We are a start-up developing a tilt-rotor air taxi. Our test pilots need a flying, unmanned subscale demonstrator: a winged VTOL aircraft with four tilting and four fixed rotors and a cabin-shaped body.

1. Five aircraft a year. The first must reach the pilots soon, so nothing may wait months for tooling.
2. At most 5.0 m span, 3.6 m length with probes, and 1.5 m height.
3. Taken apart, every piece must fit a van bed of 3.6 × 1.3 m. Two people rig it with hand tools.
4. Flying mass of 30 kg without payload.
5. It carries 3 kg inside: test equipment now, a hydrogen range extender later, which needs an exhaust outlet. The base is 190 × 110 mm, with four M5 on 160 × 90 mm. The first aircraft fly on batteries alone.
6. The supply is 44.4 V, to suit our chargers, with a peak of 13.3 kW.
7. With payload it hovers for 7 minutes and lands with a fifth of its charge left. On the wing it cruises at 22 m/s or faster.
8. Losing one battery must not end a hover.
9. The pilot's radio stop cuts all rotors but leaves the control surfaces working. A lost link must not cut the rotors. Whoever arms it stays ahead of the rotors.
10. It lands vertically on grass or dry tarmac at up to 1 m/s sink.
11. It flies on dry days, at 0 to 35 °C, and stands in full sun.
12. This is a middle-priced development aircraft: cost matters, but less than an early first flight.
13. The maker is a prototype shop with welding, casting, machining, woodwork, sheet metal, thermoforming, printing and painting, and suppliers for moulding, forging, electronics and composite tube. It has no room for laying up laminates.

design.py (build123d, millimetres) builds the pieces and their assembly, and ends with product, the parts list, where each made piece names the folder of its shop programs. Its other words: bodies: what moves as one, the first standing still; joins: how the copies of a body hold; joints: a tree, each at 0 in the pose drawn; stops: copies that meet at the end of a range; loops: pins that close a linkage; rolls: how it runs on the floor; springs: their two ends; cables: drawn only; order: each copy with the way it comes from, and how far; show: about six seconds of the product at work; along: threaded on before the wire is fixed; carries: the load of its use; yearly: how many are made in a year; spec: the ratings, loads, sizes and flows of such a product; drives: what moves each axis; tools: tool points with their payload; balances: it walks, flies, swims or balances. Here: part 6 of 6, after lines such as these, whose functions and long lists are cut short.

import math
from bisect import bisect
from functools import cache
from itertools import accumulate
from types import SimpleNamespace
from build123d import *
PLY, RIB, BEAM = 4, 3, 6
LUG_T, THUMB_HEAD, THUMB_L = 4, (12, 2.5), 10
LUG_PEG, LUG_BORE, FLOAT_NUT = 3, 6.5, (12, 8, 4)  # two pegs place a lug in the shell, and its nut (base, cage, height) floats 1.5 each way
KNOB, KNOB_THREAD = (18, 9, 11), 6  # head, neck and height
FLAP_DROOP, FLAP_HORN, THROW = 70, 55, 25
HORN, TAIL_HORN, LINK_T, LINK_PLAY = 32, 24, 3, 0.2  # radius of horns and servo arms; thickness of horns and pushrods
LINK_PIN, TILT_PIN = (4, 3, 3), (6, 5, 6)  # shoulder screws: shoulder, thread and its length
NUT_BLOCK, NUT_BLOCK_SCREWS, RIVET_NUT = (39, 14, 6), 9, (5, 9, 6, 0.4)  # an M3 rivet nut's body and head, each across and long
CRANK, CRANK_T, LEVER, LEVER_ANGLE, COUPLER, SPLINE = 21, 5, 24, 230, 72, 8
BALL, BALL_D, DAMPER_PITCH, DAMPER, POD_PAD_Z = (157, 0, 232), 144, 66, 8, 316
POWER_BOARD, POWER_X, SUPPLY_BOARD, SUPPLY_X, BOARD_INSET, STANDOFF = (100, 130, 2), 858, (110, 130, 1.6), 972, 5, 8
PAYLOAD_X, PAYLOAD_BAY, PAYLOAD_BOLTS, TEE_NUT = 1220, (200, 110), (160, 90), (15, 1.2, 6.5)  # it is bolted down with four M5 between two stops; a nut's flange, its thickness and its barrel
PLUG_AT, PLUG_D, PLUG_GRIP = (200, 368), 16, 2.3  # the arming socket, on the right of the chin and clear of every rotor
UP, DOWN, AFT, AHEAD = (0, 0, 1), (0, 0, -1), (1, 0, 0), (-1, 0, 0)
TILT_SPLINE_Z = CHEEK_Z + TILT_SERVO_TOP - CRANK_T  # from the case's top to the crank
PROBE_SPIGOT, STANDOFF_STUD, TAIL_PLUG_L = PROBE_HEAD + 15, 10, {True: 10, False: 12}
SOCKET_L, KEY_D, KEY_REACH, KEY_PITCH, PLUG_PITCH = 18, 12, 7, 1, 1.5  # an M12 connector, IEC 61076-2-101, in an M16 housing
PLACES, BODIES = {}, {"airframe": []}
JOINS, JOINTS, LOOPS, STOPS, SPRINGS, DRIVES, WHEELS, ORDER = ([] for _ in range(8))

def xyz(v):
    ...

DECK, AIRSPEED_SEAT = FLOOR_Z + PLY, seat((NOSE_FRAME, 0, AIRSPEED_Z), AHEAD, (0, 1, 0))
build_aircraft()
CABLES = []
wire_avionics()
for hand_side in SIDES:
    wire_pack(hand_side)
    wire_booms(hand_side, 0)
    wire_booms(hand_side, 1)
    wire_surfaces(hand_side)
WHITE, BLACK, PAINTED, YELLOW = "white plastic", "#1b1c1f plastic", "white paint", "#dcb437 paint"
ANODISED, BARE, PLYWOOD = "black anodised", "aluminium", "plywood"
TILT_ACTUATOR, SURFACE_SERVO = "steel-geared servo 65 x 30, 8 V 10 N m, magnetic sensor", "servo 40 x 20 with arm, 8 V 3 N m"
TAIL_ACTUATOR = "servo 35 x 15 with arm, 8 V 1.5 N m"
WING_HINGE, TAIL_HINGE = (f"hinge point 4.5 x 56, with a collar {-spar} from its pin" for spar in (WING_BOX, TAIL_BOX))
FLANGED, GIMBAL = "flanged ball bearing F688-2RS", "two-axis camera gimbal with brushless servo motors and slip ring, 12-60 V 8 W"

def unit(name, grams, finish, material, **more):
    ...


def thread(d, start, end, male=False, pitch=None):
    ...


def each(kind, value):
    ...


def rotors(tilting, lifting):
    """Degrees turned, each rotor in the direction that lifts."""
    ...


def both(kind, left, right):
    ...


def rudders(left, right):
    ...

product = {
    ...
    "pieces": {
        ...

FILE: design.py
        "Tilt servo shaft": unit(TILT_ACTUATOR, 4.5, "steel", "steel", threads=[thread(5, (0, 0, TILT_SPLINE_Z + CRANK_T - 0.3), (0, 0, TILT_SPLINE_Z + CRANK_T - 10))]),
        "Servo case": unit(SURFACE_SERVO, 62, ANODISED, "aluminium"),
        "Servo arm": unit(SURFACE_SERVO, 6, BARE, "aluminium", threads=[thread(3, (HORN, 0, 1 + LINK_T), (HORN, 0, 1))]),
        "Tail servo case": unit(TAIL_ACTUATOR, 36, ANODISED, "aluminium"),
        "Tail servo arm": unit(TAIL_ACTUATOR, 4, ANODISED, "aluminium", threads=[thread(3, (TAIL_HORN, 0, 1 + LINK_T), (TAIL_HORN, 0, 1))]),
        "Hinge fork": unit(WING_HINGE, 0.6, WHITE, "PA6"),
        "Hinge leg": unit(WING_HINGE, 0.5, WHITE, "PA6"),
        "Tail hinge fork": unit(TAIL_HINGE, 0.6, WHITE, "PA6"),
        "Tail hinge leg": unit(TAIL_HINGE, 0.5, WHITE, "PA6"),
        "Main wheel": unit("wheel 150 with tyre, hub 36 wide for 6001 bearings", 90, BLACK, "PA6"),
        "Main tyre": unit("wheel 150 with tyre, hub 36 wide for 6001 bearings", 70, "black rubber", "rubber"),
        "Nose wheel": unit("wheel 100 with tyre, for 688 bearings", 48, BLACK, "PA6"),
        "Nose tyre": unit("wheel 100 with tyre, for 688 bearings", 75, "black rubber", "rubber"),
        "Hub bearing outer ring": {"bought": "BEARING 6001"},
        "Hub bearing inner ring": {"bought": "BEARING 6001"},
        "Wheel bearing outer ring": {"bought": "BEARING 688"},
        "Wheel bearing inner ring": {"bought": "BEARING 688"},
        "Tilt bearing outer ring": unit(FLANGED, 3, "steel", "steel"),
        "Tilt bearing inner ring": unit(FLANGED, 1.5, "steel", "steel"),
        "Gimbal base": unit(GIMBAL, 70, BLACK, "aluminium"),
        "Gimbal yoke": unit(GIMBAL, 150, WHITE, "PC"),
        "Camera ball": unit(GIMBAL, 265, WHITE, "PC"),
        "Camera lens": unit(GIMBAL, 15, "#20262c plastic", "glass"),
        "Damper": unit("rubber bobbin mount 8 x 8, M3 studs", 2, "black rubber", "steel", threads=[thread(3, (0, 0, -7), (0, 0, 0), True), thread(3, (0, 0, DAMPER + 4.5), (0, 0, DAMPER), True)]),
        "Radio antenna": unit("elbow antenna 900 MHz with bulkhead socket", 22, BLACK, "ABS"),
        "Pitot head": unit("pitot-static tube 8 x 55", 6, BARE, "aluminium"),
        "Satellite antenna": unit("GNSS receiver with compass 5 V 0.5 W", 35, BLACK, "ABS"),
        "Flight controller": unit("flight controller with gyroscopes, accelerometers, magnetometer and barometer 5 V 3 W", 75, BLACK, "aluminium"),
        "Servo supply": unit("step-down converter 60 V to 8 V 30 A, with current sharing and an ideal diode at its output", 85, BLACK, "aluminium"),
        "Data radio": unit("data radio 900 MHz 5 V 4 W", 28, BLACK, "ABS"),
        "Receiver": unit("radio control receiver 2.4 GHz 5 V 0.5 W", 14, BLACK, "ABS"),
        "Airspeed sensor": unit("differential pressure sensor 5 V 0.1 W", 6, BLACK, "ABS"),
        "Battery plug": unit("keyed and latched two-pole power plug 200 A, with anti-spark contact", 32, BLACK, "PA6"),
        "Wing plug": unit("combination D-sub plug 21WA4 on float bushes, 4 poles of 40 A and 17 of 7.5 A", 26, "steel", "steel"),
        "Tail plug": unit("blind-mate connector plug 10, 3 poles of 5 A", 2, BLACK, "PA6"),
        "Wing socket": unit("combination D-sub socket 21WA4, 4 poles of 40 A and 17 of 7.5 A", 28, "steel", "steel"),
        "Tail socket": unit("blind-mate connector socket 10, 3 poles of 5 A", 2, BLACK, "PA6"),
        "Boom plug": unit("keyed and latched connector plug, 2 poles of 45 A and 6 of 10 A", 7, BLACK, "PA6"),
        "Boom socket": unit("keyed and latched connector socket, 2 poles of 45 A and 6 of 10 A", 7, BLACK, "PA6"),
        "Fork plug": unit("keyed and latched connector plug, 3 poles of 45 A and 3 of 10 A", 8, BLACK, "PA6"),
        "Fork socket": unit("keyed and latched connector socket, 3 poles of 45 A and 3 of 10 A", 8, BLACK, "PA6"),
        "Battery pack": unit("lithium polymer battery 12S 44.4 V 11 Ah 25C with keyed socket, protection and thermistor", 2600, "#30343a plastic", "PVC"),
        "Battery strap": unit("hook and loop strap 20 x 600", 12, BLACK, "webbing", flexible=True),
        "Fuse holder": unit("MIDI fuse 200 A 58 V in holder", 45, BLACK, "PA6"),
        "Servo fuse": unit("ceramic fuse 6.3 x 32, 10 A, breaking 20 kA at 500 V DC, in holder", 12, BLACK, "PA6"),
        "Battery switch": unit("latching solid-state battery switch 60 V 200 A with precharge, key loop, on and stop inputs and a 2 A fused standby outlet", 80, ANODISED, "aluminium"),
        "Arming socket": unit("panel socket M12, 4 poles of 4 A, in an M16 housing", 14, BLACK, "brass", threads=[thread(PLUG_D, (0, 0, -SOCKET_L), (0, 0, 0), True, PLUG_PITCH), thread(KEY_D, (0, 0, 2.5), (0, 0, -KEY_REACH - 1), pitch=KEY_PITCH)]),
        "Socket nut": unit("panel nut M16 x 1.5", 3, "brass", "brass", threads=[thread(PLUG_D, (0, 0, 0), (0, 0, 3), pitch=PLUG_PITCH)]),
        "Arming plug": unit("screw-locking M12 loop plug", 6, "#c0281e plastic", "PA6", threads=[thread(KEY_D, (0, 0, -KEY_REACH), (0, 0, 2.5), True, KEY_PITCH)]),
        "Gel pad": unit("self-adhesive gel pad 14 x 8", 1, "#4a7fb5 plastic", "silicone"),
        "Rubber washer": unit("EPDM rubber washer 3.1 x 6 x 0.8", 0.02, "black rubber", "rubber EPDM"),
        "Boom grommet": unit("rubber grommet 13 x 16, for a wall of 1", 0.8, "black rubber", "rubber EPDM"),
        "Fork grommet": unit("rubber grommet 13 x 16, for a wall of 3", 0.8, "black rubber", "rubber EPDM"),
        "Board standoff": unit("male-female standoff M3 x 8", 1.7, "brass", "brass", threads=[thread(3, (0, 0, -STANDOFF_STUD), (0, 0, 0), True), thread(3, (0, 0, STANDOFF), (0, 0, 2))]),
        "Shoulder screw": unit("shoulder screw 4 x 3.4, M3, grade 12.9", 1, "blackened steel", "steel", threads=[thread(LINK_PIN[1], (0, 0, 0), (0, 0, -LINK_PIN[2]), True)]),
        "Coupler pin": unit("shoulder screw 6 x 3.4, M5, grade 12.9", 3.3, "blackened steel", "steel", threads=[thread(TILT_PIN[1], (0, 0, 0), (0, 0, -TILT_PIN[2]), True)]),
        "Thumb screw": unit("captive knurled thumb screw M3 x 10, head 12 x 2.5", 2.7, "blackened steel", "stainless steel", threads=[thread(3, (0, 0, 0), (0, 0, -THUMB_L), True)]),
        "Pull knob": unit("pull knob 18 x 11 with an M3 bush", 2, BLACK, "PA6", threads=[thread(3, (0, 0, 0), (0, 0, KNOB_THREAD))]),
        "Thin nut M5": {"bought": "ISO4035 M5"},
        "Dowel pin": {"bought": "ISO2338 2.5x16"},
        "Tee nut M5": unit("pronged tee nut M5", 2, "zinc steel", "steel", threads=[thread(5, (0, 0, PLY - 0.5), (0, 0, -TEE_NUT[1]))]),
        "Hinge washer": unit("fender washer 8.4 x 30 x 1.5", 7.5, "stainless steel", "stainless steel"),
        "Insert M3": {"bought": "INSERT M3x5"},
        "Rivet nut M3": unit("blind rivet nut M3, thin head", 0.9, "stainless steel", "stainless steel", threads=[thread(3, (0, 0, RIVET_NUT[3]), (0, 0, -RIVET_NUT[1]))]),
        "Floating nut M3": unit("bonded floating anchor nut M3, float 1.5 each way", 1, "stainless steel", "stainless steel", threads=[thread(3, (0, 0, 0), (0, 0, FLOAT_NUT[2]))]),
        "Cap screw M3x8": {"bought": "ISO4762 M3x8"},
        "Cap screw M3x10": {"bought": "ISO4762 M3x10"},
        "Cap screw M3x16": {"bought": "ISO4762 M3x16"},
        "Cap screw M4x10": {"bought": "ISO4762 M4x10"},
        "Cap screw M4x12": {"bought": "ISO4762 M4x12"},
        "Cap screw M4x35": {"bought": "ISO4762 M4x35"},
        "Cap screw M5x16": {"bought": "ISO4762 M5x16"},
        "Cap screw M5x35": {"bought": "ISO4762 M5x35"},
        "Cap screw M5x40": {"bought": "ISO4762 M5x40"},
        "Cap screw M5x45": {"bought": "ISO4762 M5x45"},
        "Cap screw M6x55": {"bought": "ISO4762 M6x55"},
        "Button screw M3x6": {"bought": "ISO7380 M3x6"},
        "Button screw M3x10": {"bought": "ISO7380 M3x10"},
        "Button screw M3x20": {"bought": "ISO7380 M3x20"},
        "Button screw M4x8": {"bought": "ISO7380 M4x8"},
        "Button screw M5x8": {"bought": "ISO7380 M5x8"},
        "Tapping screw 2.9x9.5": {"bought": "TAPPING 2.9x9.5"},
        "Tapping screw 2.9x13": {"bought": "TAPPING 2.9x13"},
        "Lock nut M3": {"bought": "ISO10511 M3"},
        "Lock nut M4": {"bought": "ISO10511 M4"},
        "Lock nut M5": {"bought": "ISO7040 M5"},
        "Lock nut M8": {"bought": "ISO7040 M8"},
        "Lock nut M12": {"bought": "ISO7040 M12"},
        "Washer M3": {"bought": "ISO7089 M3"},
        "Washer M5": {"bought": "ISO7089 M5"},
        "Washer M6": {"bought": "ISO7089 M6"},
        "Washer M8": {"bought": "ISO7089 M8"},
    },
    "bodies": BODIES,
    "joins": JOINS,
    "joints": JOINTS,
    "loops": LOOPS,
    "stops": STOPS,
    "springs": SPRINGS,
    "drives": DRIVES,
    "rolls": {"along": [-1, 0, 0], "wheels": WHEELS},
    "balances": True,  # it flies
    "carries": [{"on": ["Equipment floor-1"], "newtons": 30}],
    "tools": [{"on": "Equipment floor-1", "at": [PAYLOAD_X, 0, DECK], "payload_kg": 3}],
    # Rails. 44.4 V, 120 A in hover (135 A with payload) and 300 A at peak, from two packs in parallel; either one alone holds a hover.
    #   Each pack's 150 A passes its keyed 200 A plug, its 200 A fuse, its 200 A switch and two 100 A studs for each pole of the power board. Its leads are 25 mm2, or twins of 10 mm2.
    #   Each switch closes on a pulse from the flight controller, if its own loop in the arming plug is made, and latches: it holds through a controller reset or a lost link.
    #   Only the pilot's stop, on its own lead from the receiver, or unscrewing the arming plug opens it and cuts all eight motors. Avionics and servos stay up until the packs are unplugged.
    #   Each of the eight motors takes 36 A at most. It has its own 40 A fuse and XT60 on the power board, a 4 mm2 pair through a plug under the pylon, a 60 A controller and three phase leads.
    #   A tilt unit's phases and servo lead pass a second plug at its fork.
    #   Full thrust is 4 x 80 + 4 x 72 N, and 480 N at rated torque, against a weight of 367 N with payload. In cruise the tilting propellers' pitch speed is 30 m/s, the stall 19 m/s.
    #   The gimbal's outlet on the power board has a ceramic 1 A fuse that breaks 20 kA, ten times what both packs drive into a short.
    # 8 V, 60 A: two servo supplies in parallel, each fed from its own pack ahead of main fuse and switch, through a ceramic 10 A fuse (6 A at full load) that breaks 20 kA.
    #   Each goes through an XT60 to the servo bus on the supply board; all twelve servos stalled take 50 A, and one supply carries a transition.
    #   Each tilt servo has its own 10 A fuse, latched plug and three-core lead; each wing servo, and each tail panel's pair, has the same for 5 A.
    # 5 V, 3 A: two regulators on the supply board, one on each pack, set to 5.6 V and joined by diodes, which leave 5.15 V for the flight controller.
    #   That feeds receiver, data radio, satellite antenna and airspeed sensor.
    # Signals: a ribbon from the flight controller to the supply board, which has a latched plug for every motor controller; an on lead and a stop lead to each battery switch.
    "cables": CABLES,
    "order": ORDER,
    "show": [
        {"move": rotors(1080, 1080) | {"camera pan": 60, "camera tilt": -45}, "seconds": 1.5, "steady": True},  # lift-off
        {"move": rotors(2520, 1980) | each("tilt", 90) | both("flap", -FLAP_DROOP, -FLAP_DROOP) | {"camera pan": -60}, "seconds": 2, "steady": True},  # transition
        {"move": rotors(3060, 1980) | both("aileron", THROW, -THROW) | rudders(-THROW, THROW), "seconds": 0.7, "steady": True},  # a turn in cruise
        {"move": rotors(3600, 1980) | both("aileron", -THROW, THROW) | rudders(THROW, -THROW) | {"camera tilt": -90}, "seconds": 0.7, "steady": True},
        {"move": rotors(4680, 2880) | each("tilt", 0) | both("flap", 0, 0) | both("aileron", 0, 0) | rudders(0, 0) | {"camera pan": 0, "camera tilt": 0}, "seconds": 1.6, "steady": True},  # back to hover
    ],
    "spec": {
        "grams": 30000,
        "size": [3231, 4480, 1354], "volts": 44.4, "watts": 13300,
        "loads": [{"on": "Lift motor base-1", "newtons": 80, "way": xyz(UP)}, {"on": "Tilt motor base-1", "newtons": 72, "way": xyz(UP)}],  # full thrust
    },
}
